**Background**

A rental firm supplies warehouses with low mobile robots for order picking. Each robot drives under a shelf, lifts it and carries it to a picker. Units move from site to site, get knocked, and are serviced by whoever is on shift. The firm needs a new shelf-lifting robot for its existing shelves, floor codes and docks.

**Goals**

- Carry a 500 kg shelf whose centre of mass lies up to 100 mm off the middle and 1 m above the floor.
- Raise the shelf's feet at least 25 mm in no more than 5 s.
- Turn the shelf independently of the robot's own heading, a quarter turn in 2 s.
- Travel at 1.4 m/s empty and 0.9 m/s with a shelf.
- Run 8 hours on a charge.
- Let one technician change the battery in 15 minutes, and repair knock damage at either end without stripping the robot.

**Constraints**

- Shelves: underside 355 mm above the floor, to be passed with 25 mm to spare; 800 mm clear between the legs; a printed code under the middle.
- Floor: printed codes on a 1 m grid. The robot turns on the spot within one cell. Concrete joints stand up to 3 mm proud.
- Docks: 48 V, 30 A, two contacts 56 mm apart and 179 mm above the floor, pressing with up to 100 N together.
- Mass: no more than 230 kg.
- Indoors, dusty, 5 to 40 °C, with people about; ISO 3691-4 applies.
- Volume: 300 a year. Build cost: no more than €9,000.
- The maker is a mid-sized machine builder with its own machining, welding, sheet-metal and assembly shops. Its regular suppliers offer castings, forgings, extrusions, plastics and rubber moulding, printing, gears, springs, coatings and circuit boards.

# The design

**A 500 kg shelf above a 330 mm ceiling**

The shelf's underside at 355 mm, less 25 mm to spare, leaves 330 mm. I take 325 mm. A 60 mm stroke closes the 30 mm gap and then raises the shelf 30 mm.

Shelf, disc and lift carrier weigh about 570 kg, so the lift pushes 5.6 kN. Loaded, the robot weighs about 700 kg. Starting at 0.5 m/s² takes 350 N, and rolling about 100 N more.

**Grip without carrying the shelf**

Two drive wheels on the middle line let the robot turn on the spot. Four casters in the corners carry the load. The alternative is a hinged frame that puts part of the shelf on the drive wheels. It would grip better, but its links would cross the middle, where the cameras and lift must stand.

So each drive wheel is sprung on its own. Two 16 N/mm springs pressed 19 mm give 600 N, and the 14 kg unit adds 140 N. At a friction of 0.6, both wheels together hold about 890 N.

Each wheel has a 750 W servo and a 20:1 right-angle reducer. 2.4 N m × 20 × 0.9 gives 43 N m, or 430 N at the 100 mm radius, against 225 N needed. 3,000 rpm gives 1.57 m/s. The motor tilts up 22.5°, because a level one would run into the caster housing. The reducer's own taper roller bearings carry the wheel.

The unit slides 10 mm each way on two 20 mm rods that stand in the tyre's plane, so the wheel's load doesn't tip it. Traction does: 444 N at the floor, 118 mm below the bushes' middle, puts 26 N m on each bush. Bushes 118 mm long take it as a couple between the balls at their two ends.

**Lifting around a clear middle**

Cameras must see the floor code and the shelf code, so the centre stays open. A scissor lying at 10° would need 5.6 kN / tan 10° = 32 kN of push, and would fill that space. Three 20 × 5 ball screws on a 300 mm circle leave it free.

Three motors would need three drives and could run out of step. One 200 W servo turns the front screw through 10:1 and a 36:52 gear pair, and a toothed belt ties the other two to it. That saves cost and keeps the carrier level. If the belt breaks, nothing brakes the rear screws and the shelf can sink there; a catch must be worked out. 0.64 N m × 14.4 × 2π / 5 mm, at 80% efficiency, gives about 9 kN. The lift runs at 15 mm/s.

Three separate 20 mm rods take side loads, so the screws only push and pull. All six axes stand in seats milled in one set-up after the frame is welded. The carrier's screw holes are 1.5 mm oversize, so tubes and rods find their own places.

**Turning the shelf**

A sealed slewing ring sits between carrier and disc. Its 132 teeth mesh with a 22-tooth pinion on a 40:1 reducer and a 400 W servo, 240:1 in all. 1.27 N m × 240 is 305 N m, say 230 after losses. A 1 m square shelf of 500 kg has 83 kg m², so it gains 2.8 rad/s² and reaches 75°/s in about 0.5 s. At that torque a quarter turn takes 1.7 s.

The motor hangs under the carrier and rises with it. No cable crosses the turntable.

**A welded frame, light decks and formed covers**

A cast frame would need a pattern and thicker walls than plate. The base is 9.53 mm S235 plate, laser cut, with 30 mm ribs welded on. With the load 100 mm to the rear, the rear casters take 3.8 kN, 177 mm behind the rear screws. On a section modulus of 8,600 mm³ that is about 80 MPa at the ribs' top edge, and about 100 in a 1 m/s² stop in reverse, against 235.

The decks for electronics are 6.35 mm aluminium, a third of steel's weight. Their edges back the covers against a push.

Injection moulds for covers 700 mm wide would take a large part of the cost target at 300 a year. The covers are vacuum formed from 3 mm ABS with 1° of draft, and nose and rear panel share one tool.

The lift's gears and the turntable pinion are hobbed and hardened 42CrMo4. Guide columns, push tubes and screw blocks are all turned from the same thick aluminium tube.

**Dust and people**

Acrylic windows close the camera openings. A rolled guard hides the turntable gears when the disc is up, and a lip on the roof's edge wipes it. The ball screws' bearings, the slewing ring and the ball bushes are sealed.

A laser scanner at each end slows the robot under power. Four bumper strips and two stop buttons also open the main contactor. A two-channel safety relay cuts torque on all four drives.

**Power and looms**

A 48 V, 30 Ah iron phosphate pack lies across the rear. The dock pads are dead until a contactor closes. Fixed cables run fore and aft in four ducts on the long ribs, under the belt. Clipped loops serve the sprung motors and the lift carrier.

**Assembly and service**

Weld, machine and coat the frame, then fit the casters. Screws and guides are built on the bench and screwed to the base. Base electrics and decks follow, then the drive units, the deck electronics and the carrier with its motor. Slewing ring, battery, covers and disc come last.

Nose and rear panel each come off by four screws with shell and disc in place. Six more free the charge contacts, rear scanner and battery, which slides out. The disc's pad lifts off with six screws to uncover the disc's own. The upper window unscrews for greasing the ring.

**Check against the brief**

- *500 kg, 100 mm off centre:* met on a flat floor. In the controlled 1 m/s² stop the load acts 100 + 105 = 205 mm ahead of the middle. The far casters lift at 230 + (1,962 − 1,480) × 230 / 4,905 = 253 mm. Locked wheels would stop the robot at (890 + 100) / 700 = 1.4 m/s² and bring the load to about 250 mm, so the wheel motors' brakes slip at 0.8 to 1.2 N m. 1.2 N m × 20 / 0.9 gives 27 N m, or 270 N at each wheel; with 100 N of rolling that is 0.9 m/s². At 0.8 N m the robot still stops from 1 m/s within 0.8 m, and the scanners' fields must be set longer than that. The slip torque is to be measured. The worst caster carries about 220 kg at rest and 280 kg in the controlled stop. Where an uneven floor lifts one caster, a neighbour can carry about 360 kg, and a stop adds 60 kg. Casters for 300 kg would fall short there, so they are specified for 420 kg, with nothing over for knocks; a higher rating must be sought. They must also stay 98 mm high, as the rear deck above them clears a fully dropped wheel motor by only 3 mm; whether such casters are sold is to be checked.
- *Raise 25 mm in 5 s:* met, 30 mm in 4 s.
- *Pass under with 25 mm to spare:* met, 30 mm.
- *Quarter turn in 2 s:* met by calculation, 1.8 s at 190 N m, to which the controller must be set. The wheel motors hold the robot meanwhile: 230 N m across wheels 604 mm apart would take 380 N at each, and a load 100 mm off the middle 65 N more at one, past their 430 N and the grip of 444 N. At 190 N m it is 370 N, but the brakes slip at 180 to 270 N. If the power fails in a turn, the robot can swing with the shelf; how far is to be tested.
- *Speed:* met, 1.57 m/s empty and 1 m/s loaded.
- *Between the legs, and within a 1 m cell:* met, 708 mm wide over the screw heads and a turning circle of 880 mm over the stop buttons.
- *3 mm joints:* missed. From rest, a loaded front caster pair at 2.7 kN needs about 1,150 N to climb 3 mm, and the grip is 890 N. It climbs less than 2 mm, and about 1 mm with the load 100 mm ahead. A 100 mm caster would still need 980 N. On the move it gets over: lifting the pair 3 mm takes 11 J at most, with 3.8 kN on it, and 100 mm of run at 0.5 m/s² gives 700 kg 35 J. So the controller backs off 100 mm from a joint that holds the robot and takes that run. Room behind, the jolt to the shelf and turns begun against a joint are to be tested.
- *8 hours:* missed at the currents allotted. 1,440 Wh allows 180 W on average; the 24 V loads have 8 A, or 192 W, before a motor turns. Their mean draw must be worked out and the pack enlarged to suit.
- *Dock:* pads 56 mm apart at 179 mm, 48 V and 30 A are met as drawn. 100 N, 65 mm above the deck, puts 48 MPa in the bracket, against 235. But the rear hood stands 5 mm ahead of the pads, so contact isn't shown until the docks are measured.
- *Codes:* one camera looks down and one up; reading to be tested.
- *230 kg:* about 200 kg estimated; to be weighed.
- *Battery in 15 minutes:* ten screws; to be timed.
- *Knocked ends:* met for nose and rear panel, four screws each; missed for the lamp bezel, bonded inside the shell under the disc. It must screw on from the front.
- *Dust, heat and ISO 3691-4:* to be tested and assessed. The standard asks performance level d for detecting people, which the scanners aren't specified to; rated ones must be found.
- *€9,000:* not costed. The single lift motor, the formed covers and their shared tool serve it.

Two more weak spots remain. Switching at a flat wall is missed: the scanner hoods stand 7 mm ahead of the bumper strips, so there the scanners must stop the robot. The strips must run on across the middle and stand far enough ahead of the hoods to switch first, which alters the covers' tool and moves the two cover screws now between them. How far ahead has to be worked out. At the rear they will then stand ahead of the charge pads too, so the docks must be measured for room below their contacts. Wheel pressure also falls to about 420 N when a wheel drops its full 10 mm, and grip falls with it.

The model that follows doesn't have the longer bumper strips, the catch for a broken belt or the screwed lamp bezel yet. They, the brakes' slip torque, the search for casters and scanners, the pack's size and the trials at joints hold up its release.

design.py (build123d, millimetres) builds the pieces and their assembly, and ends with product, the parts list, where each made piece names the folder of its shop programs. Its other words: bodies: what moves as one, the first standing still; joins: how the copies of a body hold; joints: a tree, each at 0 in the pose drawn; stops: copies that meet at the end of a range; couples: gears, screws, belts and cables; rolls: how it runs on the floor; springs: their two ends; cables: drawn only; order: each copy with the way it comes from, and how far; show: about six seconds of the product at work; along: threaded on before the wire is fixed; bends: pressed aside as the other moves; carries: the load of its use; yearly: how many are made in a year; spec: the ratings, loads, sizes and flows of such a product; drives: what moves each axis; tools: tool points with their payload. Part 1 of 4:

FILE: design.py
"""Shelf-lifting mobile robot: two sprung drive wheels, a lift on three belted ball screws and a turntable.

The nose points to -x and the origin lies on the floor between the drive wheels.
"""
import math
from collections import defaultdict, namedtuple
from functools import cache

from build123d import *


# ---------------------------------------------------------------- stock
PLATE, PLATE_8, PLATE_6, PLATE_5 = 9.53, 7.94, 6.35, 4.76
SHEET_3, SHEET_2, SHEET_1 = 3.42, 1.52, 1.21
BUFFER_T = 6  # rubber sheet

# ---------------------------------------------------------------- skin
HEIGHT = 325
CORNER, CORNER_R = 182, 170  # centre (x and y) and radius of the plan's corners
END_SHIFT = 100  # the end arcs' centres lie so far beyond the middle
SKIRT_Z, ROOF_Z = 30, 303
SHOULDER_R, CREASE_R, CREASE_Z = 130, 28, 200
DRAFT = 1
WALL, SEAM, BLEND = 3, 1, 3
ROOF_HOLE_D = 572
END_R = math.hypot(CORNER + END_SHIFT, CORNER) + CORNER_R
SIDE_SEAM = [(-186, 20), (-207, 102, 600), (-224, 162, 300), (-244, 210, 8), (-323, 230), (-430, 230), (-430, 20)]  # x, z, radius
VISOR_EDGE = [(159, 215, 5), (186, 200, 4), (251, 229, 4), (243, 249, 12), (165, 267, 300), (96, 276, 20), (62, 265, 60)]  # y, z, radius
BEZEL_T, BEZEL_LAP, BOND = 2, 10, 0.2
LAMP_EDGE = [(72, 226, 8), (165, 226, 30), (208, 243, 5), (160, 256, 60), (88, 261, 10)]  # y, z, radius
LAMP_Y, LAMP_Z, LAMP_TURN, LAMP_TILT, LAMP_DEPTH = 130, 242, 15, 31, 20
LAMP_LAP, LAMP_RIM_Z = 5, 11
SLOT_W, SLOT_Z = 316, (79, 108)  # the scanner looks through it
HOOD_X, HOOD_W, HOOD_Z, HOOD_SLOPE = -414, 68, (104, 149), 58
CHIN_W, CHIN_DEPTH = 44, 8
CHANNEL_Y, CHANNEL_END, CHANNEL_Z, CHANNEL_DEPTH, CHANNEL_RAMP = 64, 50, 62, 5, 40  # CHANNEL_END: degrees round the corner
BUMPER_Y, BUMPER_Z, BUMPER_H, BUMPER_T, BUMPER_R = (76, 300), 45.5, 28, 12, 8
RIBBON_H, RIBBON_T, BUMPER_WALL, BUMPER_RIB, BUMPER_FREE = 14, 3, 2.5, 3, 0.5  # the hollow strip's rib stands BUMPER_FREE off the ribbon
VENT_Y, VENT_Z, VENT_L, VENT_W, VENT_PITCH, VENT_ROWS, VENT_SLANT = 173, 178, 21, 4.76, (31, 12), 8, 6
STOP_AT, STOP_Z, STOP_AIM = 49, 157, 58  # degrees round the corner, height, degrees off the nose
SCOOP_R, SCOOP_DEPTH, SCOOP_SLOPE, STOP_AHEAD = 21, 13, 55, 5
LEGEND_D, LEGEND_W, LEGEND_T = 112, 21, 0.4
BADGE_D, BADGE_Z = 34, 177
COVER_SCREW_Z, SIDE_SCREW_X, CHIN_SCREW_Y, CORNER_SCREW_AT = 47, 108, 52, 63
CONTROL_Y, SERVICE_Z = 100, 140  # start button and power switch in the rear panel, brake release and service socket below them

# ---------------------------------------------------------------- disc
DISC_D, DISC_T, DISC_HOLE_D, PAD_T = 610, 12.7, 194, 3
DISC_Z = HEIGHT - PAD_T - SHEET_1 - DISC_T
CENTRE_PCD, CENTRE_D, CENTRE_HOLE_D, WINDOW_D, WINDOW_T = 250, 272, 130, 160, 4
WINDOW_PCD, EYE_PCD = 144, 296  # the window's screws; threads for three M10 eye bolts under the pad

# ---------------------------------------------------------------- frame
BASE_Z = 25
BASE_TOP = BASE_Z + PLATE
DATUM_DEPTH, DATUM_PLAY = 1, 0.1  # the seats of the lift and of the wheel rods are sunk into the welded frame in one set-up
DATUM_Z = BASE_TOP - DATUM_DEPTH
BASE_INSET, BASE_W, BASE_WINDOW, WINDOW_LAP, NOTCH_L, NOTCH_Y = 9.5, 694, 80, 6, 184, 262
BASE_STEP_R, EDGE_BREAK = 2, 0.5  # the cut edges of base plate and decks are chamfered on both faces
RIB_H, RIB_Y, RIB_L, CROSS_RIB_X, CROSS_RIB_L = 30, 70, 690, 168, 255
LUG_H, LUG_L = 19, 19
CASTER_X, CASTER_Y, CASTER_H, CASTER_D, CASTER_TRAIL, CASTER_HOLE_D = 252, 215, 98, 75, 22, 140
CASTER_PLATE, CASTER_BOLTS = (85, 100, 7), (60, 80)
HOUSING_W, HOUSING_SPAN, HOUSING_R, HOUSING_TURN, DECK_SCREW_Y = 102, 152, 15, 20, 57  # the housings are turned to follow the corners
DECK_X, DECK_T, DECK_INSET = 170, PLATE_6, 6  # the decks' edges back the covers against a push
DECK_Z = CASTER_H + PLATE
DECK_TOP = DECK_Z + DECK_T

# ---------------------------------------------------------------- drive units
WHEEL_D, WHEEL_W, WHEEL_Y, HUB_D, TYRE_R = 200, 50, 302, 176, 6
AXLE_Z = WHEEL_D / 2
HUB_RIM, HUB_RECESS, HUB_WEB, HUB_BORE, HUB_PCD, HUB_WINDOW_D, HUB_WINDOW_PCD = 8, 6, 12, 30, 44, 32, 112
TRAVEL = 10  # suspension, each way
ROD_D, ROD_X, ROD_FIT = 20, 138, 0.02
BUSH_D, BUSH_L, BUSH_FLANGE_D, BUSH_FLANGE_T, BUSH_PCD = 32, 80, 54, 8, 43  # LMF20L
WHEEL_BUSH_D, WHEEL_BUSH_L, WHEEL_BUSH_FLANGE, WHEEL_BUSH_PCD = 40, 118, (50, 62), 51  # TRK20; its square flange across flats and corners
FOOT_D, FOOT_H, FOOT_FLOOR = 36, 10, 4
ARCH_W, ARCH_L, ARCH_Z, ARCH_R, ARCH_KNEE, ARCH_CROWN = 58, 340, 208, 8, 100, 56
SPOT_W, SPOT_R, SPOT_DEPTH, BUSH_HOLE_D = 52, 8, 0.8, WHEEL_BUSH_D + 0.4  # both bush seats are milled in one set-up after welding
SEAT_TOP = DATUM_Z + FOOT_H + BUFFER_T + TRAVEL + WHEEL_BUSH_L - BUSH_FLANGE_T
WEB_Y = WHEEL_Y - ARCH_W / 2 - PLATE_8  # the reducer seats here
TOP_PLATE_Z = ARCH_Z + PLATE_6 + TRAVEL + BUFFER_T
POST_AT, POST_D = (-85, 215), 25.4
ROD_L = TOP_PLATE_Z - DATUM_Z - FOOT_FLOOR
POST_L = TOP_PLATE_Z - BASE_TOP
SPRING_D, SPRING_WIRE, SPRING_COILS, SPRING_PRELOAD = 34, 4, 6, 19  # 16 N/mm, 300 N each
SPRING_L = TOP_PLATE_Z - SEAT_TOP - BUSH_FLANGE_T
MOTOR_TILT, DRIVE_RATIO = 22.5, 20
REDUCER_D, REDUCER_PILOT, REDUCER_PCD, REDUCER_ARM, REDUCER_AXIS, REDUCER_FLANGE_D = 98, 64, 84, 100, 43, 58
REDUCER_NOSE = WHEEL_Y - WHEEL_W / 2 + HUB_RECESS - WEB_Y

Servo = namedtuple("Servo", "frame length flange pilot shaft reach key pcd screw")
WHEEL_SERVO = Servo(80, 145, 8, 70, 19, 35, 6, 90, 5)
TURN_SERVO = Servo(60, 120, 7, 50, 14, 30, 5, 70, 4)
LIFT_SERVO = TURN_SERVO._replace(length=102)
Planetary = namedtuple("Planetary", "servo size length pilot pilot_h pcd bolt thread shaft shoulder reach key key_l screw")
TURN_REDUCER = Planetary(TURN_SERVO, 80, 96, 60, 3, 70, 6, 10, 20, 4, 36, 6, 32, 6)
LIFT_REDUCER = Planetary(LIFT_SERVO, 60, 67, 40, 3, 52, 5, 8, 14, 5, 30, 5, 25, 5)

# ---------------------------------------------------------------- turntable
RING_H, RING_T, RING_BORE, RING_BALLS, RING_INNER_PCD, RING_OUTER_PCD, RING_BOLTS = 40, 32, 256, 322, 280, 366, 12
TURN_MODULE, RING_TEETH, TURN_TEETH, TURN_RATIO = 3, 132, 22, 40
TURN_X = -TURN_MODULE * (RING_TEETH + TURN_TEETH) / 2
TURN_FACE, TURN_HUB, TURN_RECESS = 27, (36, 12), (28, 2.5)  # diameter, length
CARRIER_SEAT_D, CARRIER_SKIM = 364, 0.4  # milled flat on both faces: for the slewing ring above, for tubes and rods below
CARRIER_T = PLATE - 2 * CARRIER_SKIM
CARRIER_Z = DISC_Z - RING_H - CARRIER_T
CARRIER_TOP = CARRIER_Z + CARRIER_T
CARRIER_D, CARRIER_HOLE_D, CARRIER_SLOT_R = 556, 196, 222
GUARD_Z, GUARD_H, GUARD_GAP, GUARD_SEAM, GUARD_ANGLES = 243, 64, 0.1, 1, (4, *range(30, 360, 60), 356)  # GUARD_SEAM: degrees left open
WIPER_Z, WIPER_T, WIPER_GRIP, WIPER_PRESS = 305, 1.5, 4, 0.3  # the roof seal's lip stays on the guard over the whole stroke
HOME_R, HOME_AT, SENSE_GAP = 113, 150, 1

# ---------------------------------------------------------------- lift
STROKE, LIFT_R, LEAD = 60, 150, 5
LIFT_AT, GUIDE_AT = (180, 60, 300), (0, 120, 240)
LIFT_MODULE, GEAR_TEETH, PINION_TEETH, LIFT_RATIO = 1.5, 52, 36, 10
LIFT_CENTRES = LIFT_MODULE * (GEAR_TEETH + PINION_TEETH) / 2
CASE_X, CASE_W, CASE_H, CASE_R = (-46, 102), 92, 42, 9
GEAR_ROOM, PINION_ROOM = (84, 28), (64, 35)  # diameter, depth
BOSS_D, BEARING_TOP, CAP_PCD, SHOULDER_BORE = 52, 55, 43, 28
BOSS_H = BEARING_TOP - 0.3  # the outer rings stand proud, so that the cap clamps them
BEARING_BORE, BEARING_D, BEARING_W = 15, 35, 11  # 7202
GEAR_Z, GEAR_FACE, GEAR_HUB_D = 10.5, 14, 25
GEAR_H = BEARING_TOP - 2 * BEARING_W - GEAR_Z
PINION_FACE, PINION_HUB = 19, (26, 11.5)
BELT_PITCH, BELT_W, BELT_T, BELT_CORD, PULLEY_TEETH = 5, 25, 1.7, 0.57, 36  # HTD 5M; the cords lie BELT_CORD above the pulley
PULLEY_R = BELT_PITCH * PULLEY_TEETH / math.tau - BELT_CORD
PULLEY_L, PULLEY_HUB, PULLEY_FLANGE = 41, (22, 11), (61, 1.5)  # diameter, length
BELT_Z = DATUM_Z + BEARING_TOP + (PULLEY_HUB[1] + PULLEY_L) / 2
IDLER_X, IDLER_D, IDLER_L, IDLER_THROW = 78, 36, 32, 4  # there it tightens a belt of 975; its eccentric gives 2.7 of length each way
IDLER_POST_L = BELT_Z - IDLER_L / 2 - DATUM_Z
SCREW_D, SCREW_L, NUT_D, NUT_L, NUT_FLANGE_T, NUT_PCD = 20, 126, 36, 51, 10, 47  # SFU2005
NUT_ANGLES = (0, 45, 135, 180, 225, 315)
TUBE_D, TUBE_BORE, TUBE_L, TUBE_PCD = 57.15, 28.575, 106, 44
SPIGOT_D, SPIGOT_L = 56, 2  # turned on the foot of columns and screw blocks, it centres them in the base's seats
NUT_ROOM, SPACER_D = (33, 14), 22  # in the rear screws' blocks
COLUMN_L = CARRIER_Z - BUFFER_T - BUSH_FLANGE_T - DATUM_Z
LOWER_BUSH_L, BUSH_SPACER, SPACER_PLAY = 42, (31.75, 25.4, 15), 0.3  # LM20UU; the spacer's outside, bore and room, of which it is sawn short
GUIDE_L = BUSH_L + BUSH_SPACER[2] + LOWER_BUSH_L
STOP_LEDGE, OVERRUN = 4.5, 0.5  # the column's ledge carries the lower bush; the stop washer meets its underside so far past the stroke
LIFT_ROD_L = BUFFER_T + GUIDE_L + STOP_LEDGE + OVERRUN + STROKE
STOP_WASHER_D, END_SWITCH_Z, COLUMN_CLIP_Z = 31, (14, 70), 130
STOP_ROOM = (STOP_WASHER_D + 2 * SENSE_GAP, COLUMN_L + BUSH_FLANGE_T - GUIDE_L - STOP_LEDGE)  # diameter, depth
FLOAT = 1.5  # tubes and rods find their place in holes so much wider than their screws
DOWEL_D, DOWEL_L, DOWEL_FIT = 5, 12, 0.02  # tight in the base, free in the gear case

# ---------------------------------------------------------------- electrics
BRIDGE_W, BRIDGE_SPAN, BRIDGE_H, BRIDGE_FOOT, CAMERA_EARS = 80, 104, 68, 80, 62
SCANNER_X, SCANNER_EARS = -384, (10, 33)
BAFFLE_X, BAFFLE_W, BAFFLE_Z, BAFFLE_FLANGE, BAFFLE_INSET = -360, 340, 76, 15, 12
BAY_X, BAY_EARS = -248, 124  # computer and drives stand in one row
COMPUTER_Y, COMPUTER_H = 145, 84
DRIVE_Y, DRIVE_PITCH, DRIVE_H = -74, 29, 76
BATTERY_X, BATTERY, BATTERY_EAR_Y, TOE_H = 258, (150, 354, 113), 120, 10  # it passes under the shell's rear edge
BATTERY_FUSES_AT, FUSE_BLOCK_Y, CHOPPER_Y = (280, -238), -205, -128
CONTACTOR_AT, CONVERTER_X, SIDE_BAY_AT = (290, 30), 214, (-132, 200)
BOARD_X, BOARD, BOARD_HOLES, BOARD_T, STANDOFF_H = -308, (72, 100), (64, 92), 1.6, 8
LAMP_BOARD, LAMP_HOLES = (96, 20), 86
FAN_AT, FAN, FAN_T, FAN_HOLES = (-322, -130, 46), 60, 25, 50
ANTENNA_AT = (-190, 246)
CHARGE_X, CHARGE_Z, CHARGE_BLOCK, CHARGE_PAD, CHARGE_PITCH, PAD_SINK = 360, 179, (110, 32, 46), (40, 25.4), 56, 3
SLEEVE_D, SLEEVE_WALL = 9.525, 1.9
GROMMET_AT, GROMMET_HOLE_D = (332, 203), 32
CLIP_WALL, CLIP_W, WHEEL_CLIP_AT = 1.2, 10, (0, 238)
DUCT, DUCT_X, DUCT_WALL, DUCT_HOLES = (90, 40, 30), 91, 1.5, 60  # on the long ribs, where the looms pass under the belt


# ================================================================ helpers
UP, DOWN = (0, 0, 1), (0, 0, -1)
LOW = (Align.CENTER, Align.CENTER, Align.MIN)
HIGH = (Align.CENTER, Align.CENTER, Align.MAX)
PITCH = {3: 0.5, 4: 0.7, 5: 0.8, 6: 1, 8: 1.25, 10: 1.5}
CLEAR = {3: 3.4, 4: 4.5, 5: 5.5, 6: 6.6, 8: 9}
SINK = 2.24  # ISO 10642 head over thread
KEYWAY_R = 0.5  # no sharp corner goes into the quench
Bore = namedtuple("Bore", "at along d depth kind sink")


def tapped(size, spots, depth, along=DOWN):
    return [Bore(tuple(at), tuple(along), size, depth, "tap", 0) for at in spots]


def drilled(d, spots, depth, along=DOWN, kind="drill"):
    return [Bore(tuple(at), tuple(along), d, depth, kind, 0) for at in spots]


def sunk(size, spots, depth, along=DOWN):
    return [Bore(tuple(at), tuple(along), CLEAR[size], depth, "drill", round(SINK * size, 2)) for at in spots]


def floating(size, spots, depth):
    """Oversize holes with a counterbore that hides a button head."""
    head_d, head_h = {6: (12.5, 3.8), 8: (16, 4.8)}[size]
    return drilled(size + FLOAT, spots, depth) + drilled(head_d, spots, head_h, kind="flat")


def bore(holes, blind=False):
    """Cuts the holes into the part that is being built. A blind thread has four pitches of core hole and the drill's point below it."""
    cutters = []
    for h in holes:
        r, mouth = h.d / 2, Plane(h.at, z_dir=h.along)
        cutter = Solid.make_cylinder(r, h.depth + 0.5, mouth.offset(-0.5))
        if h.sink:
            cutter += Solid.make_cone(h.sink / 2, r, h.sink / 2 - r, mouth)
        if blind:
            core, run = (r - PITCH[h.d] / 2, 4 * PITCH[h.d]) if h.kind == "tap" else (r - 0.1, 0.5)
            cutter += Solid.make_cylinder(core, run, mouth.offset(h.depth)) + Solid.make_cone(core, 0, 0.6 * core, mouth.offset(h.depth + run))
        cutters.append(cutter)
    add(cutters, mode=Mode.SUBTRACT)


def polar(r, angle, z=0):
    return (r * math.cos(math.radians(angle)), r * math.sin(math.radians(angle)), z)


def circle(pcd, count, z=0, start=0):
    return [polar(pcd / 2, start + 360 * k / count, z) for k in range(count)]


def grid(dx, dy, z=0, x=0, y=0):
    """Two or four points about (x, y)."""
    return [(x + i * dx / 2, y + j * dy / 2, z) for i in ((-1, 1) if dx else (0,)) for j in ((-1, 1) if dy else (0,))]


def moved(place, spots):
    return [tuple((place * Pos(*at)).position) for at in spots]


def level(z, spots):
    return [(at[0], at[1], z) for at in spots]


def outline(corners):
    """A face through (u, v) or (u, v, radius)."""
    with BuildSketch() as face:
        with BuildLine():
            Polyline(*[c[:2] for c in corners], close=True)
        make_face()
        for u, v, *radius in corners:
            if radius:
                fillet(face.vertices().sort_by_distance((u, v, 0))[0], radius[0])
    flat = face.sketch.face()
    return flat if flat.normal_at().Z > 0 else -flat


def grown(face, by):
    return Face(face.outer_wire().offset_2d(by, kind=Kind.INTERSECTION)) if by else face


def keyway(bore_d, width):
    """A hub's keyway to DIN 6885, toward +x: its reach from the axis."""
    return bore_d / 2 + {3: 1.4, 5: 2.3, 6: 2.8}[width]


def hub_keyway(bore_d, width, length, radius=KEYWAY_R):
    with BuildSketch() as slot:
        with Locations((keyway(bore_d, width) / 2, 0)):
            RectangleRounded(keyway(bore_d, width), width, radius)
    extrude(slot.sketch, amount=length, mode=Mode.SUBTRACT)


def key_floor(shaft_d, width):
    return shaft_d / 2 - {3: 1.8, 5: 3, 6: 3.5}[width]


def key_seat(shaft_d, width, z):
    """Where a parallel key lies in a shaft along z."""
    return Plane((key_floor(shaft_d, width), 0, z), UP, (1, 0, 0))


def shaft_keyway(shaft_d, width, length, z):
    with BuildSketch(key_seat(shaft_d, width, z)) as slot:
        SlotOverall(length, width)
    extrude(slot.sketch, amount=width, mode=Mode.SUBTRACT)


def rod(d, z0, z1, x=0, y=0):
    return Solid.make_cylinder(d / 2, abs(z1 - z0), Plane((x, y, min(z0, z1))))


def block(dx, dy, z0, z1, x=0, y=0):
    return Solid.make_box(dx, dy, abs(z1 - z0), Plane((x - dx / 2, y - dy / 2, min(z0, z1))))


def turned(profile):
    """The solid of a half section of (radius, z) about z."""
    with BuildPart() as part:
        with BuildSketch(Plane.XZ):
            add(outline(profile))
        revolve(axis=Axis.Z)
    return part.part


def sleeve(outer, inner, length, edge=0.5):
    """Half section of a bar or tube with broken edges."""
    r, b = outer / 2, inner / 2
    inside = [(b + edge, length), (b, length - edge), (b, edge), (b + edge, 0)] if inner else [(0, length), (0, 0)]
    return [(r - edge, 0), (r, edge), (r, length - edge), (r - edge, length), *inside]


Fold = namedtuple("Fold", "path t r width")  # the underside's corners in x and z; the metal lies to the left of the way


def folded(fold):
    """A strip with parallel bends, centred on y = 0."""
    points = [Vector(*p) for p in fold.path]
    ways = [(b - a).normalized() for a, b in zip(points, points[1:])]
    lefts = [Vector(-w.Y, w.X) for w in ways]
    under, over = [fold.path[0]], [tuple(points[0] + lefts[0] * fold.t)[:2]]
    for p, a, b, u, v in zip(points[1:], lefts, lefts[1:], ways, ways[1:]):
        rises, q = u.cross(v).Z > 0, p + (a + b) * (fold.t / (1 + a.dot(b)))
        under.append((p.X, p.Y, fold.r + fold.t * rises))
        over.append((q.X, q.Y, fold.r + fold.t * (not rises)))
    section = outline([*under, fold.path[-1], tuple(points[-1] + lefts[-1] * fold.t)[:2], *over[::-1]])
    return Solid.extrude(Plane.XZ.offset(-fold.width / 2) * section, (0, -fold.width, 0))


def gear_outline(module, teeth, backlash, start=0, relief=0):
    """20 degree involute teeth; one is centred on the angle start. With relief their tips stand proud of the blank."""
    pitch, alpha = module * teeth / 2, math.radians(20)
    base, root, tip = pitch * math.cos(alpha), pitch - 1.25 * module, pitch + module + relief

    def half(r):
        a = math.acos(min(base / r, 1))
        return math.degrees((math.pi * module / 2 - backlash) / (2 * pitch) + math.tan(alpha) - alpha - math.tan(a) + a)

    foot = max(base, root + 0.38 * module)
    flank = [(r, half(r)) for r in (foot, (foot + tip) / 2, tip)]
    toe = (root, half(foot) + math.degrees(0.4 * module / root))
    knee = (root + 0.16 * module, half(foot) + math.degrees(0.15 * module / root))
    edges, step = [], 360 / teeth
    for k in range(teeth):
        def at(point, side):
            return polar(point[0], start + k * step + side * point[1])
        for side in (-1, 1):
            edges += [Edge.make_three_point_arc(*[at(p, side) for p in arc]) for arc in ((toe, knee, flank[0]), flank)]
        edges.append(Edge.make_three_point_arc(at(flank[2], -1), at((tip, 0), 1), at(flank[2], 1)))
        edges.append(Edge.make_three_point_arc(at(toe, 1), at((root, step / 2), 1), at((root, step - toe[1]), 1)))
    face = Face(Wire(edges))
    return face if face.normal_at().Z > 0 else -face


# ================================================================ skin
def plan(inset, flat_sides=True):
    """The body's outline from above: end arcs, round corners and flat sides (or arcs there too, for the shoulder)."""
    r, reach = CORNER_R - inset, END_R - inset
    tx, ty, _ = Vector(-END_SHIFT, 0) + Vector(CORNER + END_SHIFT, CORNER).normalized() * reach
    mid = CORNER + r * math.sqrt(0.5)
    with BuildSketch() as shape:
        with BuildLine():
            for i in (1, -1):
                ThreePointArc((i * tx, -ty), (i * (reach - END_SHIFT), 0), (i * tx, ty))
                if flat_sides:
                    Line((-CORNER, i * (CORNER + r)), (CORNER, i * (CORNER + r)))
                else:
                    ThreePointArc((-ty, i * tx), (0, i * (reach - END_SHIFT)), (ty, i * tx))
                for j in (1, -1):
                    ThreePointArc((i * tx, j * ty), (i * mid, j * mid), (i * CORNER, j * (CORNER + r)) if flat_sides else (i * ty, j * tx))
        make_face()
    face = shape.sketch.face()
    return face if face.normal_at().Z > 0 else -face


def lean(z):
    return (z - SKIRT_Z) * math.tan(math.radians(DRAFT))


def on_end(y, z, inset=0):
    """The plane that touches the nose's end arc there, facing out."""
    angle = math.degrees(math.asin(y / (END_R - lean(z))))
    return Plane(Vector(END_SHIFT, 0, z) + Vector(polar(END_R - lean(z) - inset, 180 - angle)), polar(1, 270 - angle), polar(1, 180 - angle))


def on_corner(angle, z, side=-1):
    """The plane that touches a front corner so many degrees round from the nose, facing out."""
    way = 180 - side * angle
    return Plane(Vector(-CORNER, side * CORNER, z) + Vector(polar(CORNER_R - lean(z), way)), polar(1, way + 90), polar(1, way))


@cache
def skin(inset=0):
    """The whole body as one solid, so far inside its outer face."""
    with BuildPart() as shoulder:
        extrude(Pos(0, 0, -5) * plan(inset + 0.2, flat_sides=False), amount=ROOF_Z - inset + 5)
        fillet(shoulder.edges().group_by(Axis.Z)[-1], SHOULDER_R - inset)
        extrude(Pos(0, 0, -5) * plan(-10, flat_sides=False), amount=CREASE_Z - 15)
    with BuildPart() as body:
        loft([Pos(0, 0, z) * plan(inset + lean(z)) for z in (0, ROOF_Z + 5)], ruled=True)
        add(shoulder.part, mode=Mode.INTERSECT)
        walls = body.faces().filter_by(lambda f: f.bounding_box().min.Z < 1)
        crease = {e for f in walls for e in f.edges() if e.bounding_box().min.Z > CREASE_Z - 15}
        fillet(crease, CREASE_R - inset)
    return body.part


def beyond(solid, planes, inset):
    """What is left of the solid in front of all planes, each set back by inset."""
    for plane in planes:
        solid = solid.split(plane.offset(-inset), keep=Keep.TOP)
    return solid


STOP_SPOT = on_corner(STOP_AT, STOP_Z)
STOP_SEAT = Plane(STOP_SPOT.origin, polar(1, 270 + STOP_AIM), polar(1, 180 + STOP_AIM)).offset(-SCOOP_DEPTH)
STOP_HOLE = Plane(STOP_SEAT.origin - STOP_SEAT.x_dir * STOP_AHEAD, STOP_SEAT.x_dir, STOP_SEAT.z_dir)


def hood(inset):
    """The bump over the scanner."""
    run, deep = 1 / math.tan(math.radians(HOOD_SLOPE)), 18
    face = Plane((HOOD_X + inset, 0, sum(HOOD_Z) / 2), (0, -1, 0), (-1, 0, 0))
    with BuildPart() as bump:
        for depth in (0, deep):
            grow = depth * run - inset * math.tan(math.radians(HOOD_SLOPE / 2))
            with BuildSketch(face.offset(-depth)):
                RectangleRounded(HOOD_W + 2 * grow, HOOD_Z[1] - HOOD_Z[0] + 2 * grow, 8 + grow)
        loft(ruled=True)
        fillet(bump.edges().group_by(Axis.X)[0], 6 - inset)
    return bump.part


def scoop(inset):
    """The hollow in which the stop button sits; it runs out toward the nose."""
    run, high, reach = 1 / math.tan(math.radians(SCOOP_SLOPE)), 32, 90
    with BuildPart() as hollow:
        for up in (0, high):
            with BuildSketch(STOP_SEAT.offset(up - inset)):
                with Locations((-reach / 2, 0)):
                    SlotCenterToCenter(reach, 2 * (SCOOP_R + up * run + inset * math.tan(math.radians(SCOOP_SLOPE / 2))))
        loft(ruled=True)
        fillet(hollow.faces().sort_by(Axis(STOP_SEAT.origin, STOP_SEAT.z_dir))[0].edges(), BLEND + inset)
    return hollow.part


def channel(inset):
    """The step in which the left bumper strip lies."""
    knee = CHANNEL_Z + inset * math.tan(math.radians(22.5))
    with BuildPart() as waist:
        loft([Pos(0, 0, z) * plan(CHANNEL_DEPTH + inset - out) for z, out in ((-5, 0), (knee, 0), (knee + 15, 15))], ruled=True)
        fillet(waist.edges().filter_by_position(Axis.Z, knee - 0.1, knee + 0.1), BLEND + inset)
    with BuildPart() as step:
        with Locations((-350, -190, -2)):
            Box(200, 360, knee + 14, align=LOW)
        add(waist.part, mode=Mode.SUBTRACT)
    inner, outer = on_end(-CHANNEL_Y, SKIRT_Z), on_corner(CHANNEL_END, SKIRT_Z)
    return beyond(step.part, [Plane(p.origin, z_dir=p.z_dir.rotate(Axis.Z, turn)) for p, turn in ((inner, CHANNEL_RAMP), (outer, -CHANNEL_RAMP))], inset)


def chin(inset):
    """The V under the scanner."""
    tip, root = on_end(0, SKIRT_Z).origin, on_end(0, SLOT_Z[0], CHIN_DEPTH).origin
    facets = [Plane(tip, z_dir=(root - tip).cross(on_end(side * CHIN_W / 2, SLOT_Z[0]).origin - tip) * side) for side in (1, -1)]
    return beyond(Pos(root.X, 0, 50) * Solid.make_box(50, 120, 96, Plane((-30, -60, -48))), [*facets, Plane(root + Vector(0, 0, 4), z_dir=(-1, 0, -0.8))], inset)


@cache
def end_form(inset):
    """Nose and rear panel come off one tool."""
    step = channel(inset)
    with BuildPart() as form:
        add(skin(inset))
        split(bisect_by=Plane.YZ.offset(-150), keep=Keep.BOTTOM)
        add([scoop(inset), step, step.mirror(Plane.XZ), chin(inset)], mode=Mode.SUBTRACT)
        add(hood(inset))
        fillet(form.edges(Select.NEW), BLEND + inset)
    return form.part


def visor_outline(grow=0):
    return grown(outline([*VISOR_EDGE, *[(-y, z, r) for y, z, r in VISOR_EDGE[::-1]]]), grow)


def lamp_outline(side, grow=0):
    return grown(outline([(side * y, z, r) for y, z, r in LAMP_EDGE]), grow)


def seam_outline(grow=0):
    return grown(outline(SIDE_SEAM), grow)


def slot_outline():
    return Pos(0, sum(SLOT_Z) / 2) * outline([(y, z, 5) for y, z in ((-SLOT_W / 2, -14.5), (SLOT_W / 2, -14.5), (SLOT_W / 2, 14.5), (-SLOT_W / 2, 14.5))])


def charge_window():
    w, h = CHARGE_BLOCK[0] / 2 + SEAM, CHARGE_BLOCK[1] / 2 + SEAM
    return outline([(y, CHARGE_Z + z, 6) for y, z in ((-w, -h), (w, -h), (w, h), (-w, h))])


def vent_lines():
    """Both ends (y, z) of each vent slot: staggered rows that rise outward."""
    rise, half = math.tan(math.radians(VENT_SLANT)), (VENT_L - VENT_W) / 2
    spots = [(VENT_Y + (k - row % 2 / 2) * VENT_PITCH[0], row) for row in range(VENT_ROWS) for k in range(3)]
    return [[(side * u, VENT_Z - row * VENT_PITCH[1] + (u - VENT_Y) * rise) for u in (y - half, y + half)]
            for side in (-1, 1) for y, row in spots if y >= VENT_Y or row < VENT_ROWS - 3]


def from_front(face):
    """A face drawn in y and z, pushed through the nose."""
    return Solid.extrude(Plane.YZ.offset(-450) * face, (200, 0, 0))


def from_side(face):
    """A face drawn in x and z, pushed right through."""
    return Solid.extrude(Plane.XZ.offset(-400) * face, (0, -800, 0))


def through(plane, d):
    return drilled(d, [plane.offset(1).origin], WALL + 3, -plane.z_dir)


NOSE_SCREWS = [*[on_end(side * CHIN_SCREW_Y, COVER_SCREW_Z) for side in (-1, 1)], *[on_corner(CORNER_SCREW_AT, COVER_SCREW_Z, side) for side in (-1, 1)]]
SIDE_SCREWS = [Plane((x, side * (CORNER + CORNER_R - lean(COVER_SCREW_Z)), COVER_SCREW_Z), (-side, 0, 0), (0, side, 0)) for side in (-1, 1) for x in (-SIDE_SCREW_X, SIDE_SCREW_X)]
BUMPER_LEADS = [on_end(side * (BUMPER_Y[0] + 14), BUMPER_Z, CHANNEL_DEPTH) for side in (-1, 1)]
BADGE_SEAT, *CONTROL_SEATS = [Plane(on_end(y, z).location * Rot(-DRAFT, 0, 0)) for y, z in ((0, BADGE_Z), *[(y, z) for z in (CHARGE_Z, SERVICE_Z) for y in (CONTROL_Y, -CONTROL_Y)])]
COVER_HOLE_D = 5.5  # wide on an M4: the covers grow with warmth
SHELL_HOLES = [h for p in SIDE_SCREWS for h in through(p, COVER_HOLE_D)]
END_HOLES = [*[h for p in NOSE_SCREWS for h in through(p, COVER_HOLE_D)], *[h for p in BUMPER_LEADS for h in through(p, 6)], *through(STOP_HOLE, 22.5)]
NOSE_HOLES = END_HOLES + through(BADGE_SEAT, 12)
REAR_HOLES = END_HOLES + [h for p in CONTROL_SEATS for h in through(p, 19.5)]


def above_skirt():
    split(bisect_by=Plane.XY.offset(SKIRT_Z), keep=Keep.TOP)


def make_shell():
    opening = from_side(seam_outline(SEAM))
    with BuildPart() as shell:
        add(skin())
        above_skirt()
        add(skin(WALL), mode=Mode.SUBTRACT)
        with Locations((0, 0, ROOF_Z)):
            Cylinder(ROOF_HOLE_D / 2, 40, mode=Mode.SUBTRACT)
        add([opening, opening.mirror(Plane.YZ)], mode=Mode.SUBTRACT)
        add(from_front(visor_outline(SEAM)), mode=Mode.SUBTRACT)
        bore(SHELL_HOLES)
    return shell.part


@cache
def end_panel():
    with BuildSketch() as openings:
        add(slot_outline())
        for (y0, z0), (y1, z1) in vent_lines():
            SlotCenterPoint(((y0 + y1) / 2, (z0 + z1) / 2), (y1, z1), VENT_W)
    with BuildPart() as panel:
        add(end_form(0))
        above_skirt()
        add(end_form(WALL), mode=Mode.SUBTRACT)
        add(from_side(seam_outline()), mode=Mode.INTERSECT)
        add([from_front(face) for face in openings.faces()], mode=Mode.SUBTRACT)
    return panel.part


def make_nose():
    with BuildPart() as nose:
        add(end_panel())
        add(from_front(visor_outline(SEAM)), mode=Mode.SUBTRACT)
        bore(NOSE_HOLES)
    return nose.part


def make_rear_panel():  # drawn like the nose and turned round
    with BuildPart() as panel:
        add(end_panel())
        add(from_front(charge_window()), mode=Mode.SUBTRACT)
        bore(REAR_HOLES)
    return panel.part


def make_visor():
    with BuildPart() as visor:
        add(from_front(visor_outline()))
        add(skin(), mode=Mode.INTERSECT)
        add(skin(WALL), mode=Mode.SUBTRACT)
    return visor.part


def make_lamp_bezel():  # silver behind the visor; it is bonded under the shell, and the nose closes over its lower edge
    with BuildPart() as bezel:
        add(from_front(visor_outline(BEZEL_LAP)))
        add(skin(WALL + BOND), mode=Mode.INTERSECT)
        add(skin(WALL + BOND + BEZEL_T), mode=Mode.SUBTRACT)
        add([from_front(lamp_outline(side)) for side in (-1, 1)], mode=Mode.SUBTRACT)
    return bezel.part


def lamp_seat(side):
    """The lens's back, on which the lamp board lies; it faces out."""
    front = on_end(side * LAMP_Y, CREASE_Z).origin
    level_out = Vector(polar(1, 180 - side * LAMP_TURN))
    out = level_out * math.cos(math.radians(LAMP_TILT)) + Vector(UP) * math.sin(math.radians(LAMP_TILT))
    back = (17 + LAMP_DEPTH / math.cos(math.radians(LAMP_TILT))) / math.cos(math.radians(LAMP_TURN))
    return Plane((front.X + back, front.Y, LAMP_Z), polar(1, 270 - side * LAMP_TURN), out)


def lamp_lens(side):
    """Printed on its back, which is z = 0; its face laps behind the bezel's window."""
    seat = lamp_seat(side)
    rim = seat.to_local_coords(from_front(lamp_outline(side, LAMP_LAP))).split(Plane.XY.offset(LAMP_RIM_Z), keep=Keep.BOTTOM).faces().sort_by(Axis.Z)[-1]
    with BuildPart() as printed:
        extrude(Pos(0, 0, -LAMP_RIM_Z) * rim, amount=2 * LAMP_DEPTH, dir=UP)
        add(seat.to_local_coords(skin(WALL + BEZEL_T + 2 * BOND)), mode=Mode.INTERSECT)
        with BuildSketch():  # room for the lamps
            RectangleRounded(LAMP_HOLES - 10, LAMP_BOARD[1] - 4, 3)
        extrude(amount=5, taper=30, mode=Mode.SUBTRACT)
        bore(drilled(2.3, grid(LAMP_HOLES, 0), 9, UP))
    return printed.part


def make_left_lamp_lens():
    return lamp_lens(-1)


def make_right_lamp_lens():
    with BuildPart() as lens:
        add(lamp_lens(-1).mirror(Plane.YZ))
    return lens.part


def band(inset, thick, high, radius=0):
    """A closed ring that follows the body's outline, centred on z = 0."""
    with BuildPart() as ring:
        extrude(plan(inset - thick), amount=high / 2, both=True)
        if radius:
            fillet(ring.edges().filter_by(Axis.Z, reverse=True), radius)
        extrude(plan(inset), amount=high, both=True, mode=Mode.SUBTRACT)
    return ring.part


def bumper_span(short=0):
    return Solid.make_box(250, BUMPER_Y[1] - BUMPER_Y[0] - 2 * short, 60, Plane((-450, short - BUMPER_Y[1], -30)))


def make_ribbon_switch():
    with BuildPart() as ribbon:
        add(band(CHANNEL_DEPTH - BOND, RIBBON_T - BOND, RIBBON_H - 0.4))
        add(bumper_span(6.5), mode=Mode.INTERSECT)
    return ribbon.part


def bumper_chamber():
    """The strip's hollow, open to the panel, with the rib that presses the ribbon."""
    over = RIBBON_T + BUMPER_FREE
    with BuildPart() as chamber:
        add(band(CHANNEL_DEPTH, BOND + BUMPER_T - BUMPER_WALL, BUMPER_H - 2 * BUMPER_WALL, BUMPER_R - BUMPER_WALL))
        add(bumper_span(4), mode=Mode.INTERSECT)
        add(band(CHANNEL_DEPTH - over, BUMPER_T - over, BUMPER_RIB) & bumper_span(8), mode=Mode.SUBTRACT)
    return chamber.part


def make_bumper_strip():
    with BuildPart() as strip:
        add(band(CHANNEL_DEPTH - BOND, BUMPER_T, BUMPER_H, BUMPER_R))
        add(bumper_span(), mode=Mode.INTERSECT)
        add(bumper_chamber(), mode=Mode.SUBTRACT)
    return strip.part


def make_roof_seal():  # an edge trim on the roof's opening, whose lip wipes the gear guard
    edge, lip, under = ROOF_HOLE_D / 2, CARRIER_D / 2 + GUARD_GAP + SHEET_2 - WIPER_PRESS, ROOF_Z - WALL - 0.5
    back, reach = edge - WIPER_T, edge + WIPER_GRIP
    with BuildPart() as seal:
        add(turned([(back, under - WIPER_T), (reach, under - WIPER_T), (reach, under), (edge, under), (edge, ROOF_Z), (reach, ROOF_Z), (reach, ROOF_Z + WIPER_T),
                    (back, ROOF_Z + WIPER_T), (lip, WIPER_Z + 1), (lip, WIPER_Z), (back, ROOF_Z)]))
    return seal.part


def make_stop_legend():  # the stop button's yellow ground, an adhesive film
    r = LEGEND_D / 2
    with BuildPart() as legend:
        with BuildSketch(STOP_SPOT.offset(-30)):
            Circle(r)
            Circle(r - LEGEND_W, mode=Mode.SUBTRACT)
            Polygon((-8, r + 1), (-26, -r - 1), (r + 1, -r - 1), (r + 1, r + 1), align=None, mode=Mode.INTERSECT)
        extrude(amount=40)
        add(skin(-LEGEND_T), mode=Mode.INTERSECT)
        add(skin(-0.02), mode=Mode.SUBTRACT)
    return legend.part


BADGE_PROFILE = [(0, -5), (5.4, -5), (5.9, -4.5), (5.9, 0), (BADGE_D / 2, 0), (BADGE_D / 2, 2), (BADGE_D / 2 - 1, 3), (0, 3)]


def make_badge():
    with BuildPart() as badge:
        add(turned(BADGE_PROFILE))
    return badge.part


# ================================================================ where things stand
SIDES = (-1, 1)  # left, right
ENDS = (Pos(0, 0, 0), Rot(0, 0, 180))  # nose, rear
CASTERS = grid(2 * CASTER_X, 2 * CASTER_Y)
CASTER_SEATS = [Pos(x, y, 0) * Rot(0, 0, math.copysign(HOUSING_TURN, x * y)) for x, y, _ in CASTERS]
RODS = grid(2 * ROD_X, 2 * WHEEL_Y)
POSTS = grid(0, 2 * POST_AT[1], x=POST_AT[0])
ACTUATORS, GUIDES = [[Pos(*polar(LIFT_R, at, DATUM_Z)) for at in angles] for angles in (LIFT_AT, GUIDE_AT)]
GEAR_CASE, *SCREW_BLOCKS = ACTUATORS
IDLER_POST = (IDLER_X, IDLER_THROW, 0)
CASE_SCREWS, CASE_DOWELS = [*grid(0, 74, x=-36), *grid(0, 74, x=92)], grid(0, 76, x=37)
LIFT_REDUCER_SCREWS = circle(LIFT_REDUCER.pcd, 4, start=45)
TUBE_SCREWS, BUSH_SCREWS, CAP_SCREWS = circle(TUBE_PCD, 4, start=45), circle(BUSH_PCD, 4, start=45), circle(CAP_PCD, 4, start=45)
WHEEL_BUSH_SCREWS = circle(WHEEL_BUSH_PCD, 4, start=45)
NUT_SCREWS = [polar(NUT_PCD / 2, a) for a in NUT_ANGLES]
CONTACTORS = [Pos(CONTACTOR_AT[0], side * CONTACTOR_AT[1], BASE_TOP) for side in SIDES]
CONVERTER = Pos(CONVERTER_X, 0, BASE_TOP)
PRECHARGE, SAFETY_RELAY = [Pos(SIDE_BAY_AT[0], side * SIDE_BAY_AT[1], BASE_TOP) for side in SIDES]
CHOPPER, FUSE_BLOCK, BATTERY_FUSES = Pos(0, CHOPPER_Y, BASE_TOP), Pos(BAY_X, FUSE_BLOCK_Y, DECK_TOP) * Rot(0, 0, 90), Pos(*BATTERY_FUSES_AT, DECK_TOP)
CONTACTOR_EARS, SIDE_EARS, SHORT_EARS, CHOPPER_EARS = grid(60, 0), grid(0, 108), grid(0, 92), grid(72, 0)
DUCTS, DUCT_SCREWS = grid(2 * DUCT_X, 2 * RIB_Y, BASE_TOP + RIB_H), grid(DUCT_HOLES, 0, DUCT_WALL)
BRIDGE_SCREWS = grid(50, 2 * RIB_Y)
COMPUTER = Pos(BAY_X, COMPUTER_Y, DECK_TOP)
CONTROLLER = COMPUTER * Pos(0, 0, COMPUTER_H)
SERVO_DRIVES = [Pos(BAY_X, DRIVE_Y - k * DRIVE_PITCH, DECK_TOP) for k in range(4)]
COMPUTER_EARS, DRIVE_EARS = grid(BAY_EARS, 120), grid(BAY_EARS, 0, y=7)
BATTERY_AT = Pos(BATTERY_X, 0, DECK_TOP)
BATTERY_TOES, BATTERY_EARS = [grid(0, 2 * BATTERY_EAR_Y, x=side * (BATTERY[0] / 2 + 6)) for side in SIDES]
BODY_BOARD = Pos(BOARD_X, 0, DECK_TOP + STANDOFF_H)
FAN_FOOT, CHARGE_FOOT = Pos(FAN_AT[0], FAN_AT[1], DECK_TOP), Pos(CHARGE_X, 0, DECK_TOP)
FAN_FOOT_SCREWS, CHARGE_FOOT_SCREWS = grid(0, 40, x=-19), grid(0, 20, x=-16)
ANTENNAS = grid(0, 2 * ANTENNA_AT[1], DECK_TOP, ANTENNA_AT[0])
SCANNER_SCREWS = grid(0, 2 * SCANNER_EARS[1], x=SCANNER_EARS[0])
BAFFLE_SCREWS = grid(0, 200, x=BAFFLE_X + 9)
DECK_SCREWS = [p for at in CASTER_SEATS[:2] for p in moved(at, grid(0, 2 * DECK_SCREW_Y))]
GROMMETS = grid(0, 2 * GROMMET_AT[1], x=-GROMMET_AT[0])
GUARD_SCREWS = [Plane(polar(CARRIER_D / 2, a, CARRIER_T / 2), UP, polar(1, a)) for a in GUARD_ANGLES]


# ================================================================ frame
def from_below(size, spots):
    """Threads through the base, with a chamfered mouth on its open underside."""
    return [h._replace(sink=size + 2 * EDGE_BREAK) for h in tapped(size, level(0, spots), PLATE, UP)]


BASE_UNITS = [*[(at, CONTACTOR_EARS) for at in CONTACTORS], (CONVERTER, SIDE_EARS), (SAFETY_RELAY, SIDE_EARS), (PRECHARGE, SHORT_EARS), (CHOPPER, CHOPPER_EARS)]
BASE_HOLES = [
    *sunk(8, [*RODS, *POSTS, IDLER_POST], PLATE, UP),
    *sunk(6, level(0, [p for at in GUIDES + SCREW_BLOCKS for p in moved(at, TUBE_SCREWS)]), PLATE, UP),
    *from_below(6, moved(GEAR_CASE, CASE_SCREWS))]
BASE_UNIT_HOLES = from_below(4, [p for at, ears in BASE_UNITS for p in moved(at, ears)])
BASE_DOWEL_HOLES = drilled(DOWEL_D - DOWEL_FIT, level(PLATE, moved(GEAR_CASE, CASE_DOWELS)), DOWEL_L / 2, kind="ream")
ROUND_SEATS = [*[(tuple(at.position), SPIGOT_D) for at in GUIDES + SCREW_BLOCKS], *[(at, FOOT_D) for at in RODS], (IDLER_POST, POST_D)]  # each centres what stands in it


def case_outline(grow=0):
    with BuildSketch() as shape:
        with Locations((sum(CASE_X) / 2, 0)):
            RectangleRounded(CASE_X[1] - CASE_X[0] + 2 * grow, CASE_W + 2 * grow, CASE_R + grow)
    return shape.sketch


def case_seat():
    return Pos(GEAR_CASE.position.X, 0, PLATE) * case_outline(0.5).face()


def base_outline():
    with BuildSketch() as base:
        add(plan(BASE_INSET))
        RectangleRounded(2 * CORNER, BASE_W, BASE_STEP_R)
        fillet([base.vertices().sort_by_distance(at)[0] for at in grid(2 * CORNER, 2 * (CORNER + CORNER_R - BASE_INSET))], BASE_STEP_R)
        RectangleRounded(BASE_WINDOW, BASE_WINDOW, 10, mode=Mode.SUBTRACT)  # the floor camera looks through here
        with Locations(*CASTERS):
            Circle(CASTER_HOLE_D / 2, mode=Mode.SUBTRACT)
        with GridLocations(0, BASE_W, 1, 2):  # open to the side, so that a wheel comes off its flange
            RectangleRounded(NOTCH_L, BASE_W - 2 * NOTCH_Y, 10, mode=Mode.SUBTRACT)
    return base.face()


def make_base_plate():
    with BuildPart() as base:
        extrude(base_outline(), amount=PLATE)
        chamfer(base.faces().filter_by(Plane.XY).edges(), EDGE_BREAK)
        bore(BASE_HOLES + BASE_UNIT_HOLES)
        bore(BASE_DOWEL_HOLES, blind=True)
        extrude(case_seat(), amount=-DATUM_DEPTH, mode=Mode.SUBTRACT)
        add([rod(d + DATUM_PLAY, PLATE - DATUM_DEPTH, PLATE, x, y) for (x, y, _), d in ROUND_SEATS], mode=Mode.SUBTRACT)
    return base.part


def make_floor_window():  # keeps the floor's dust off the camera
    with BuildPart() as window:
        with BuildSketch():
            RectangleRounded(BASE_WINDOW + 2 * WINDOW_LAP, BASE_WINDOW + 2 * WINDOW_LAP, 10)
        extrude(amount=WINDOW_T)
    return window.part


LONG_RIB_HOLES = tapped(4, [(x, RIB_H, PLATE / 2) for x, y, _ in BRIDGE_SCREWS + [p for at in DUCTS for p in moved(Pos(*at), DUCT_SCREWS)] if y > 0], 11, (0, -1, 0))


def make_long_rib():
    end = RIB_L / 2
    with BuildPart() as rib:
        extrude(outline([(-end, 0), (end, 0), (end, 10, 5), (end - 40, RIB_H, 20), (40 - end, RIB_H, 20), (-end, 10, 5)]), amount=PLATE)
        bore(LONG_RIB_HOLES, blind=True)
    return rib.part


def make_cross_rib():
    with BuildPart() as rib:
        extrude(outline([(5, 0), (CROSS_RIB_L, 0), (CROSS_RIB_L, 10, 5), (CROSS_RIB_L - 40, RIB_H, 20), (0, RIB_H), (0, 5)]), amount=PLATE)
    return rib.part


LUG_HOLES = tapped(4, [(0, 0, PLATE / 2)], 11, (-1, 0, 0))

def make_cover_lug():  # its face leans with the covers
    foot, slope = BASE_TOP - COVER_SCREW_Z, math.tan(math.radians(DRAFT))
    with BuildPart() as lug:
        extrude(outline([(-LUG_L, foot), (-foot * slope, foot), (-(foot + LUG_H) * slope, foot + LUG_H, 1), (-LUG_L, foot + LUG_H, 5)]), amount=PLATE)
        bore(LUG_HOLES, blind=True)
    return lug.part


HOUSING_H = CASTER_H - BASE_TOP
HOUSING = Fold([(-HOUSING_SPAN / 2, 0), (-HOUSING_SPAN / 2, HOUSING_H), (HOUSING_SPAN / 2, HOUSING_H), (HOUSING_SPAN / 2, 0)], PLATE, HOUSING_R, HOUSING_W)
HOUSING_BOLTS = [p for side in SIDES for p in moved(Rot(0, 0, 90 + side * HOUSING_TURN), grid(*CASTER_BOLTS, HOUSING_H + PLATE))]  # one housing serves left and right
HOUSING_HOLES = [*tapped(8, HOUSING_BOLTS, PLATE), *tapped(5, grid(2 * DECK_SCREW_Y, 0, HOUSING_H + PLATE), PLATE)]


def make_caster_housing():
    with BuildPart() as housing:
        add(folded(HOUSING))
        bore(HOUSING_HOLES)
    return housing.part


def make_caster_plate():  # its top is z = 0
    with BuildPart() as plate:
        with BuildSketch():
            RectangleRounded(*CASTER_PLATE[:2], 8)
        extrude(amount=-CASTER_PLATE[2])
        add([rod(72, 0, -13), rod(30, -13, -19)])
        bore(drilled(CLEAR[8], grid(*CASTER_BOLTS), CASTER_PLATE[2]))
    return plate.part


def make_caster_fork():
    axle = CASTER_D / 2 - CASTER_H
    with BuildPart() as fork:
        add(rod(72, -13.05, -22))
        add(rod(30.08, -13, -19.05), mode=Mode.SUBTRACT)
        with BuildSketch(Plane.XZ):
            add(outline([(-30, -21), (CASTER_TRAIL - 6, axle - 16, 12), (CASTER_TRAIL + 18, axle - 16, 12), (33, -21)]))
        extrude(amount=6, both=True)
        bore(drilled(12.06, [(CASTER_TRAIL, -6, axle)], 12, (0, 1, 0)))
    return fork.part


def make_caster_wheels():  # twin treads on one axle along z
    r = CASTER_D / 2
    half = [(6, 6.1), (12, 6.1), (12, 7), (r, 7, 3), (r, 31, 3), (r - 9, 31), (r - 11, 27), (11, 27), (9, 30), (0, 30)]
    with BuildPart() as wheels:
        add(turned([*half, *[(p[0], -p[1], *p[2:]) for p in half[::-1]]]))
    return wheels.part


def deck_outline():
    with BuildSketch() as deck:
        add(plan(DECK_INSET))
        with Locations((-DECK_X, 0)):
            Rectangle(300, 2 * BASE_W, align=(Align.MAX, Align.CENTER), mode=Mode.INTERSECT)
        with Locations((SCANNER_X - 20, 0)):
            SlotCenterToCenter(40, 44, mode=Mode.SUBTRACT)
        fillet(deck.vertices().filter_by(lambda v: v.X > -DECK_X - 1), 8)
    return deck.sketch


def in_deck(size, spots, end=0):
    return tapped(size, level(DECK_T, moved(ENDS[end], spots)), DECK_T)


DECK_HOLES = [*sunk(5, level(DECK_T, DECK_SCREWS), DECK_T), *in_deck(4, BAFFLE_SCREWS + moved(Pos(SCANNER_X, 0, 0), SCANNER_SCREWS))]
FRONT_DECK_HOLES = [
    *DECK_HOLES, *in_deck(3, moved(BODY_BOARD, grid(*BOARD_HOLES))), *in_deck(6, ANTENNAS),
    *in_deck(4, [*moved(COMPUTER, COMPUTER_EARS), *[p for at in SERVO_DRIVES for p in moved(at, DRIVE_EARS)], *moved(FAN_FOOT, FAN_FOOT_SCREWS), *moved(FUSE_BLOCK, SIDE_EARS)])]
REAR_DECK_HOLES = [
    *DECK_HOLES, *in_deck(6, moved(BATTERY_AT, BATTERY_EARS), 1), *in_deck(4, moved(BATTERY_FUSES, SHORT_EARS), 1),
    *in_deck(5, moved(BATTERY_AT, BATTERY_TOES) + moved(CHARGE_FOOT, CHARGE_FOOT_SCREWS), 1)]


def front_deck_outline():
    with BuildSketch() as deck:
        add(deck_outline())
        with Locations((TURN_X + 63, 0)):  # the turntable motor rides in this notch
            RectangleRounded(200, 110, 24, mode=Mode.SUBTRACT)
    return deck.face()


def make_front_deck():
    with BuildPart() as deck:
        extrude(front_deck_outline(), amount=DECK_T)
        chamfer(deck.faces().filter_by(Plane.XY).edges(), EDGE_BREAK)
        bore(FRONT_DECK_HOLES)
    return deck.part


def rear_deck_outline():
    with BuildSketch() as deck:
        add(deck_outline())
        with Locations(*GROMMETS):
            Circle(GROMMET_HOLE_D / 2, mode=Mode.SUBTRACT)
        with Locations((-LIFT_R, 0)):
            Circle(TUBE_D / 2 + 5, mode=Mode.SUBTRACT)
    return deck.face()


def make_rear_deck():  # drawn like the front deck and turned round
    with BuildPart() as deck:
        extrude(rear_deck_outline(), amount=DECK_T)
        chamfer(deck.faces().filter_by(Plane.XY).edges(), EDGE_BREAK)
        bore(REAR_DECK_HOLES)
    return deck.part


BAFFLE = Fold([(-400, BAFFLE_Z), (BAFFLE_X, BAFFLE_Z), (BAFFLE_X, DECK_Z - SHEET_2), (BAFFLE_X + BAFFLE_FLANGE, DECK_Z - SHEET_2)], SHEET_2, SHEET_2, BAFFLE_W)
BAFFLE_HOLES = drilled(CLEAR[4], level(DECK_Z, BAFFLE_SCREWS), SHEET_2)


def make_scan_baffle():  # floor and back wall of the scanner's slot
    with BuildPart() as baffle:
        add(folded(BAFFLE))
        extrude(plan(BAFFLE_INSET), amount=DECK_TOP, mode=Mode.INTERSECT)
        bore(BAFFLE_HOLES)
    return baffle.part


BRIDGE = Fold([(-BRIDGE_FOOT, 0), (-BRIDGE_SPAN / 2, 0), (-BRIDGE_SPAN / 2, BRIDGE_H), (BRIDGE_SPAN / 2, BRIDGE_H), (BRIDGE_SPAN / 2, 0), (BRIDGE_FOOT, 0)], PLATE_5, 5, BRIDGE_W)
BRIDGE_HOLES = [*drilled(CLEAR[4], [(y, x, PLATE_5) for x, y, _ in BRIDGE_SCREWS], PLATE_5), *tapped(4, circle(CAMERA_EARS, 4, BRIDGE_H + PLATE_5), PLATE_5)]


def make_camera_bridge():
    with BuildPart() as bridge:
        add(folded(BRIDGE))
        bore(BRIDGE_HOLES)
    return bridge.part


FAN_BRACKET = Fold([(-28, 0), (0, 0), (0, FAN_AT[2] + FAN / 2 + 3)], PLATE_5, 5, FAN + 6)
FAN_SEAT = Plane((-PLATE_5, 0, FAN_AT[2]), (0, -1, 0), (-1, 0, 0)).location
FAN_BRACKET_HOLES = [*drilled(CLEAR[4], level(PLATE_5, FAN_FOOT_SCREWS), PLATE_5), *tapped(4, moved(FAN_SEAT, grid(FAN_HOLES, FAN_HOLES)), PLATE_5, (1, 0, 0))]


def make_fan_bracket():
    with BuildPart() as bracket:
        add(folded(FAN_BRACKET))
        with Locations(FAN_SEAT):
            Cylinder((FAN - 4) / 2, 3 * PLATE_5, mode=Mode.SUBTRACT)
        bore(FAN_BRACKET_HOLES)
    return bracket.part


CHARGE_BRACKET = Fold([(-25, 0), (0, 0), (0, CHARGE_Z - DECK_TOP + CHARGE_BLOCK[1] / 2)], PLATE_5, 5, 36)
CHARGE_SEAT = Plane((0, 0, CHARGE_Z - DECK_TOP), (0, 1, 0), (1, 0, 0)).location
CHARGE_SCREWS, CHARGE_POLES = grid(0, 16), grid(CHARGE_PITCH, 0)
CHARGE_BRACKET_HOLES = [*drilled(CLEAR[5], level(PLATE_5, CHARGE_FOOT_SCREWS), PLATE_5), *drilled(CLEAR[5], moved(CHARGE_SEAT, CHARGE_SCREWS), PLATE_5, (-1, 0, 0))]


def make_charge_bracket():
    with BuildPart() as bracket:
        add(folded(CHARGE_BRACKET))
        bore(CHARGE_BRACKET_HOLES)
    return bracket.part


PAD_GROOVE = CHARGE_PAD[0] + 0.6
SLEEVE_L, SLEEVE_HOLE_D = CHARGE_BLOCK[2] - PAD_SINK, 10
CHARGE_BLOCK_HOLES, CHARGE_BLOCK_THREADS = drilled(SLEEVE_HOLE_D, CHARGE_POLES, SLEEVE_L, UP), tapped(5, CHARGE_SCREWS, 15, UP)
CHARGE_PAD_HOLES = tapped(5, [(0, 0, 0)], PLATE_6, UP)


def make_charge_block():
    with BuildPart() as holder:
        with BuildSketch():
            RectangleRounded(*CHARGE_BLOCK[:2], 5)
        extrude(amount=CHARGE_BLOCK[2])
        with Locations(*level(CHARGE_BLOCK[2], CHARGE_POLES)):
            Box(PAD_GROOVE, 2 * CHARGE_BLOCK[1], PAD_SINK, align=HIGH, mode=Mode.SUBTRACT)
        bore(CHARGE_BLOCK_HOLES)
        bore(CHARGE_BLOCK_THREADS, blind=True)
    return holder.part


def make_charge_sleeve():  # carries the current, and the screw's clamp past the plastic
    return washer(SLEEVE_D, SLEEVE_D - 2 * SLEEVE_WALL, SLEEVE_L)


def make_charge_pad():
    with BuildPart() as pad:
        Box(*CHARGE_PAD, PLATE_6, align=LOW)
        bore(CHARGE_PAD_HOLES)
    return pad.part


# ================================================================ servo motors and reducers, bought
def servo_screws(s, z=0):
    return circle(s.pcd, 4, z, 45)


def servo_plugs(s):
    """Mouths of the power and brake socket and of the encoder socket, on the +x side."""
    if s is WHEEL_SERVO:
        return [Plane((s.frame / 2 + 6.5, y, 52 - s.length)) for y in (-8, 8)]
    if s is TURN_SERVO:
        return [Plane((s.frame / 2 + 6.5, 10, z - s.length), UP, (0, 1, 0)) for z in (100, 84)]
    return [Plane((s.frame / 2 + 12, 0, z - s.length), UP, (1, 0, 0)) for z in (56, 36)]
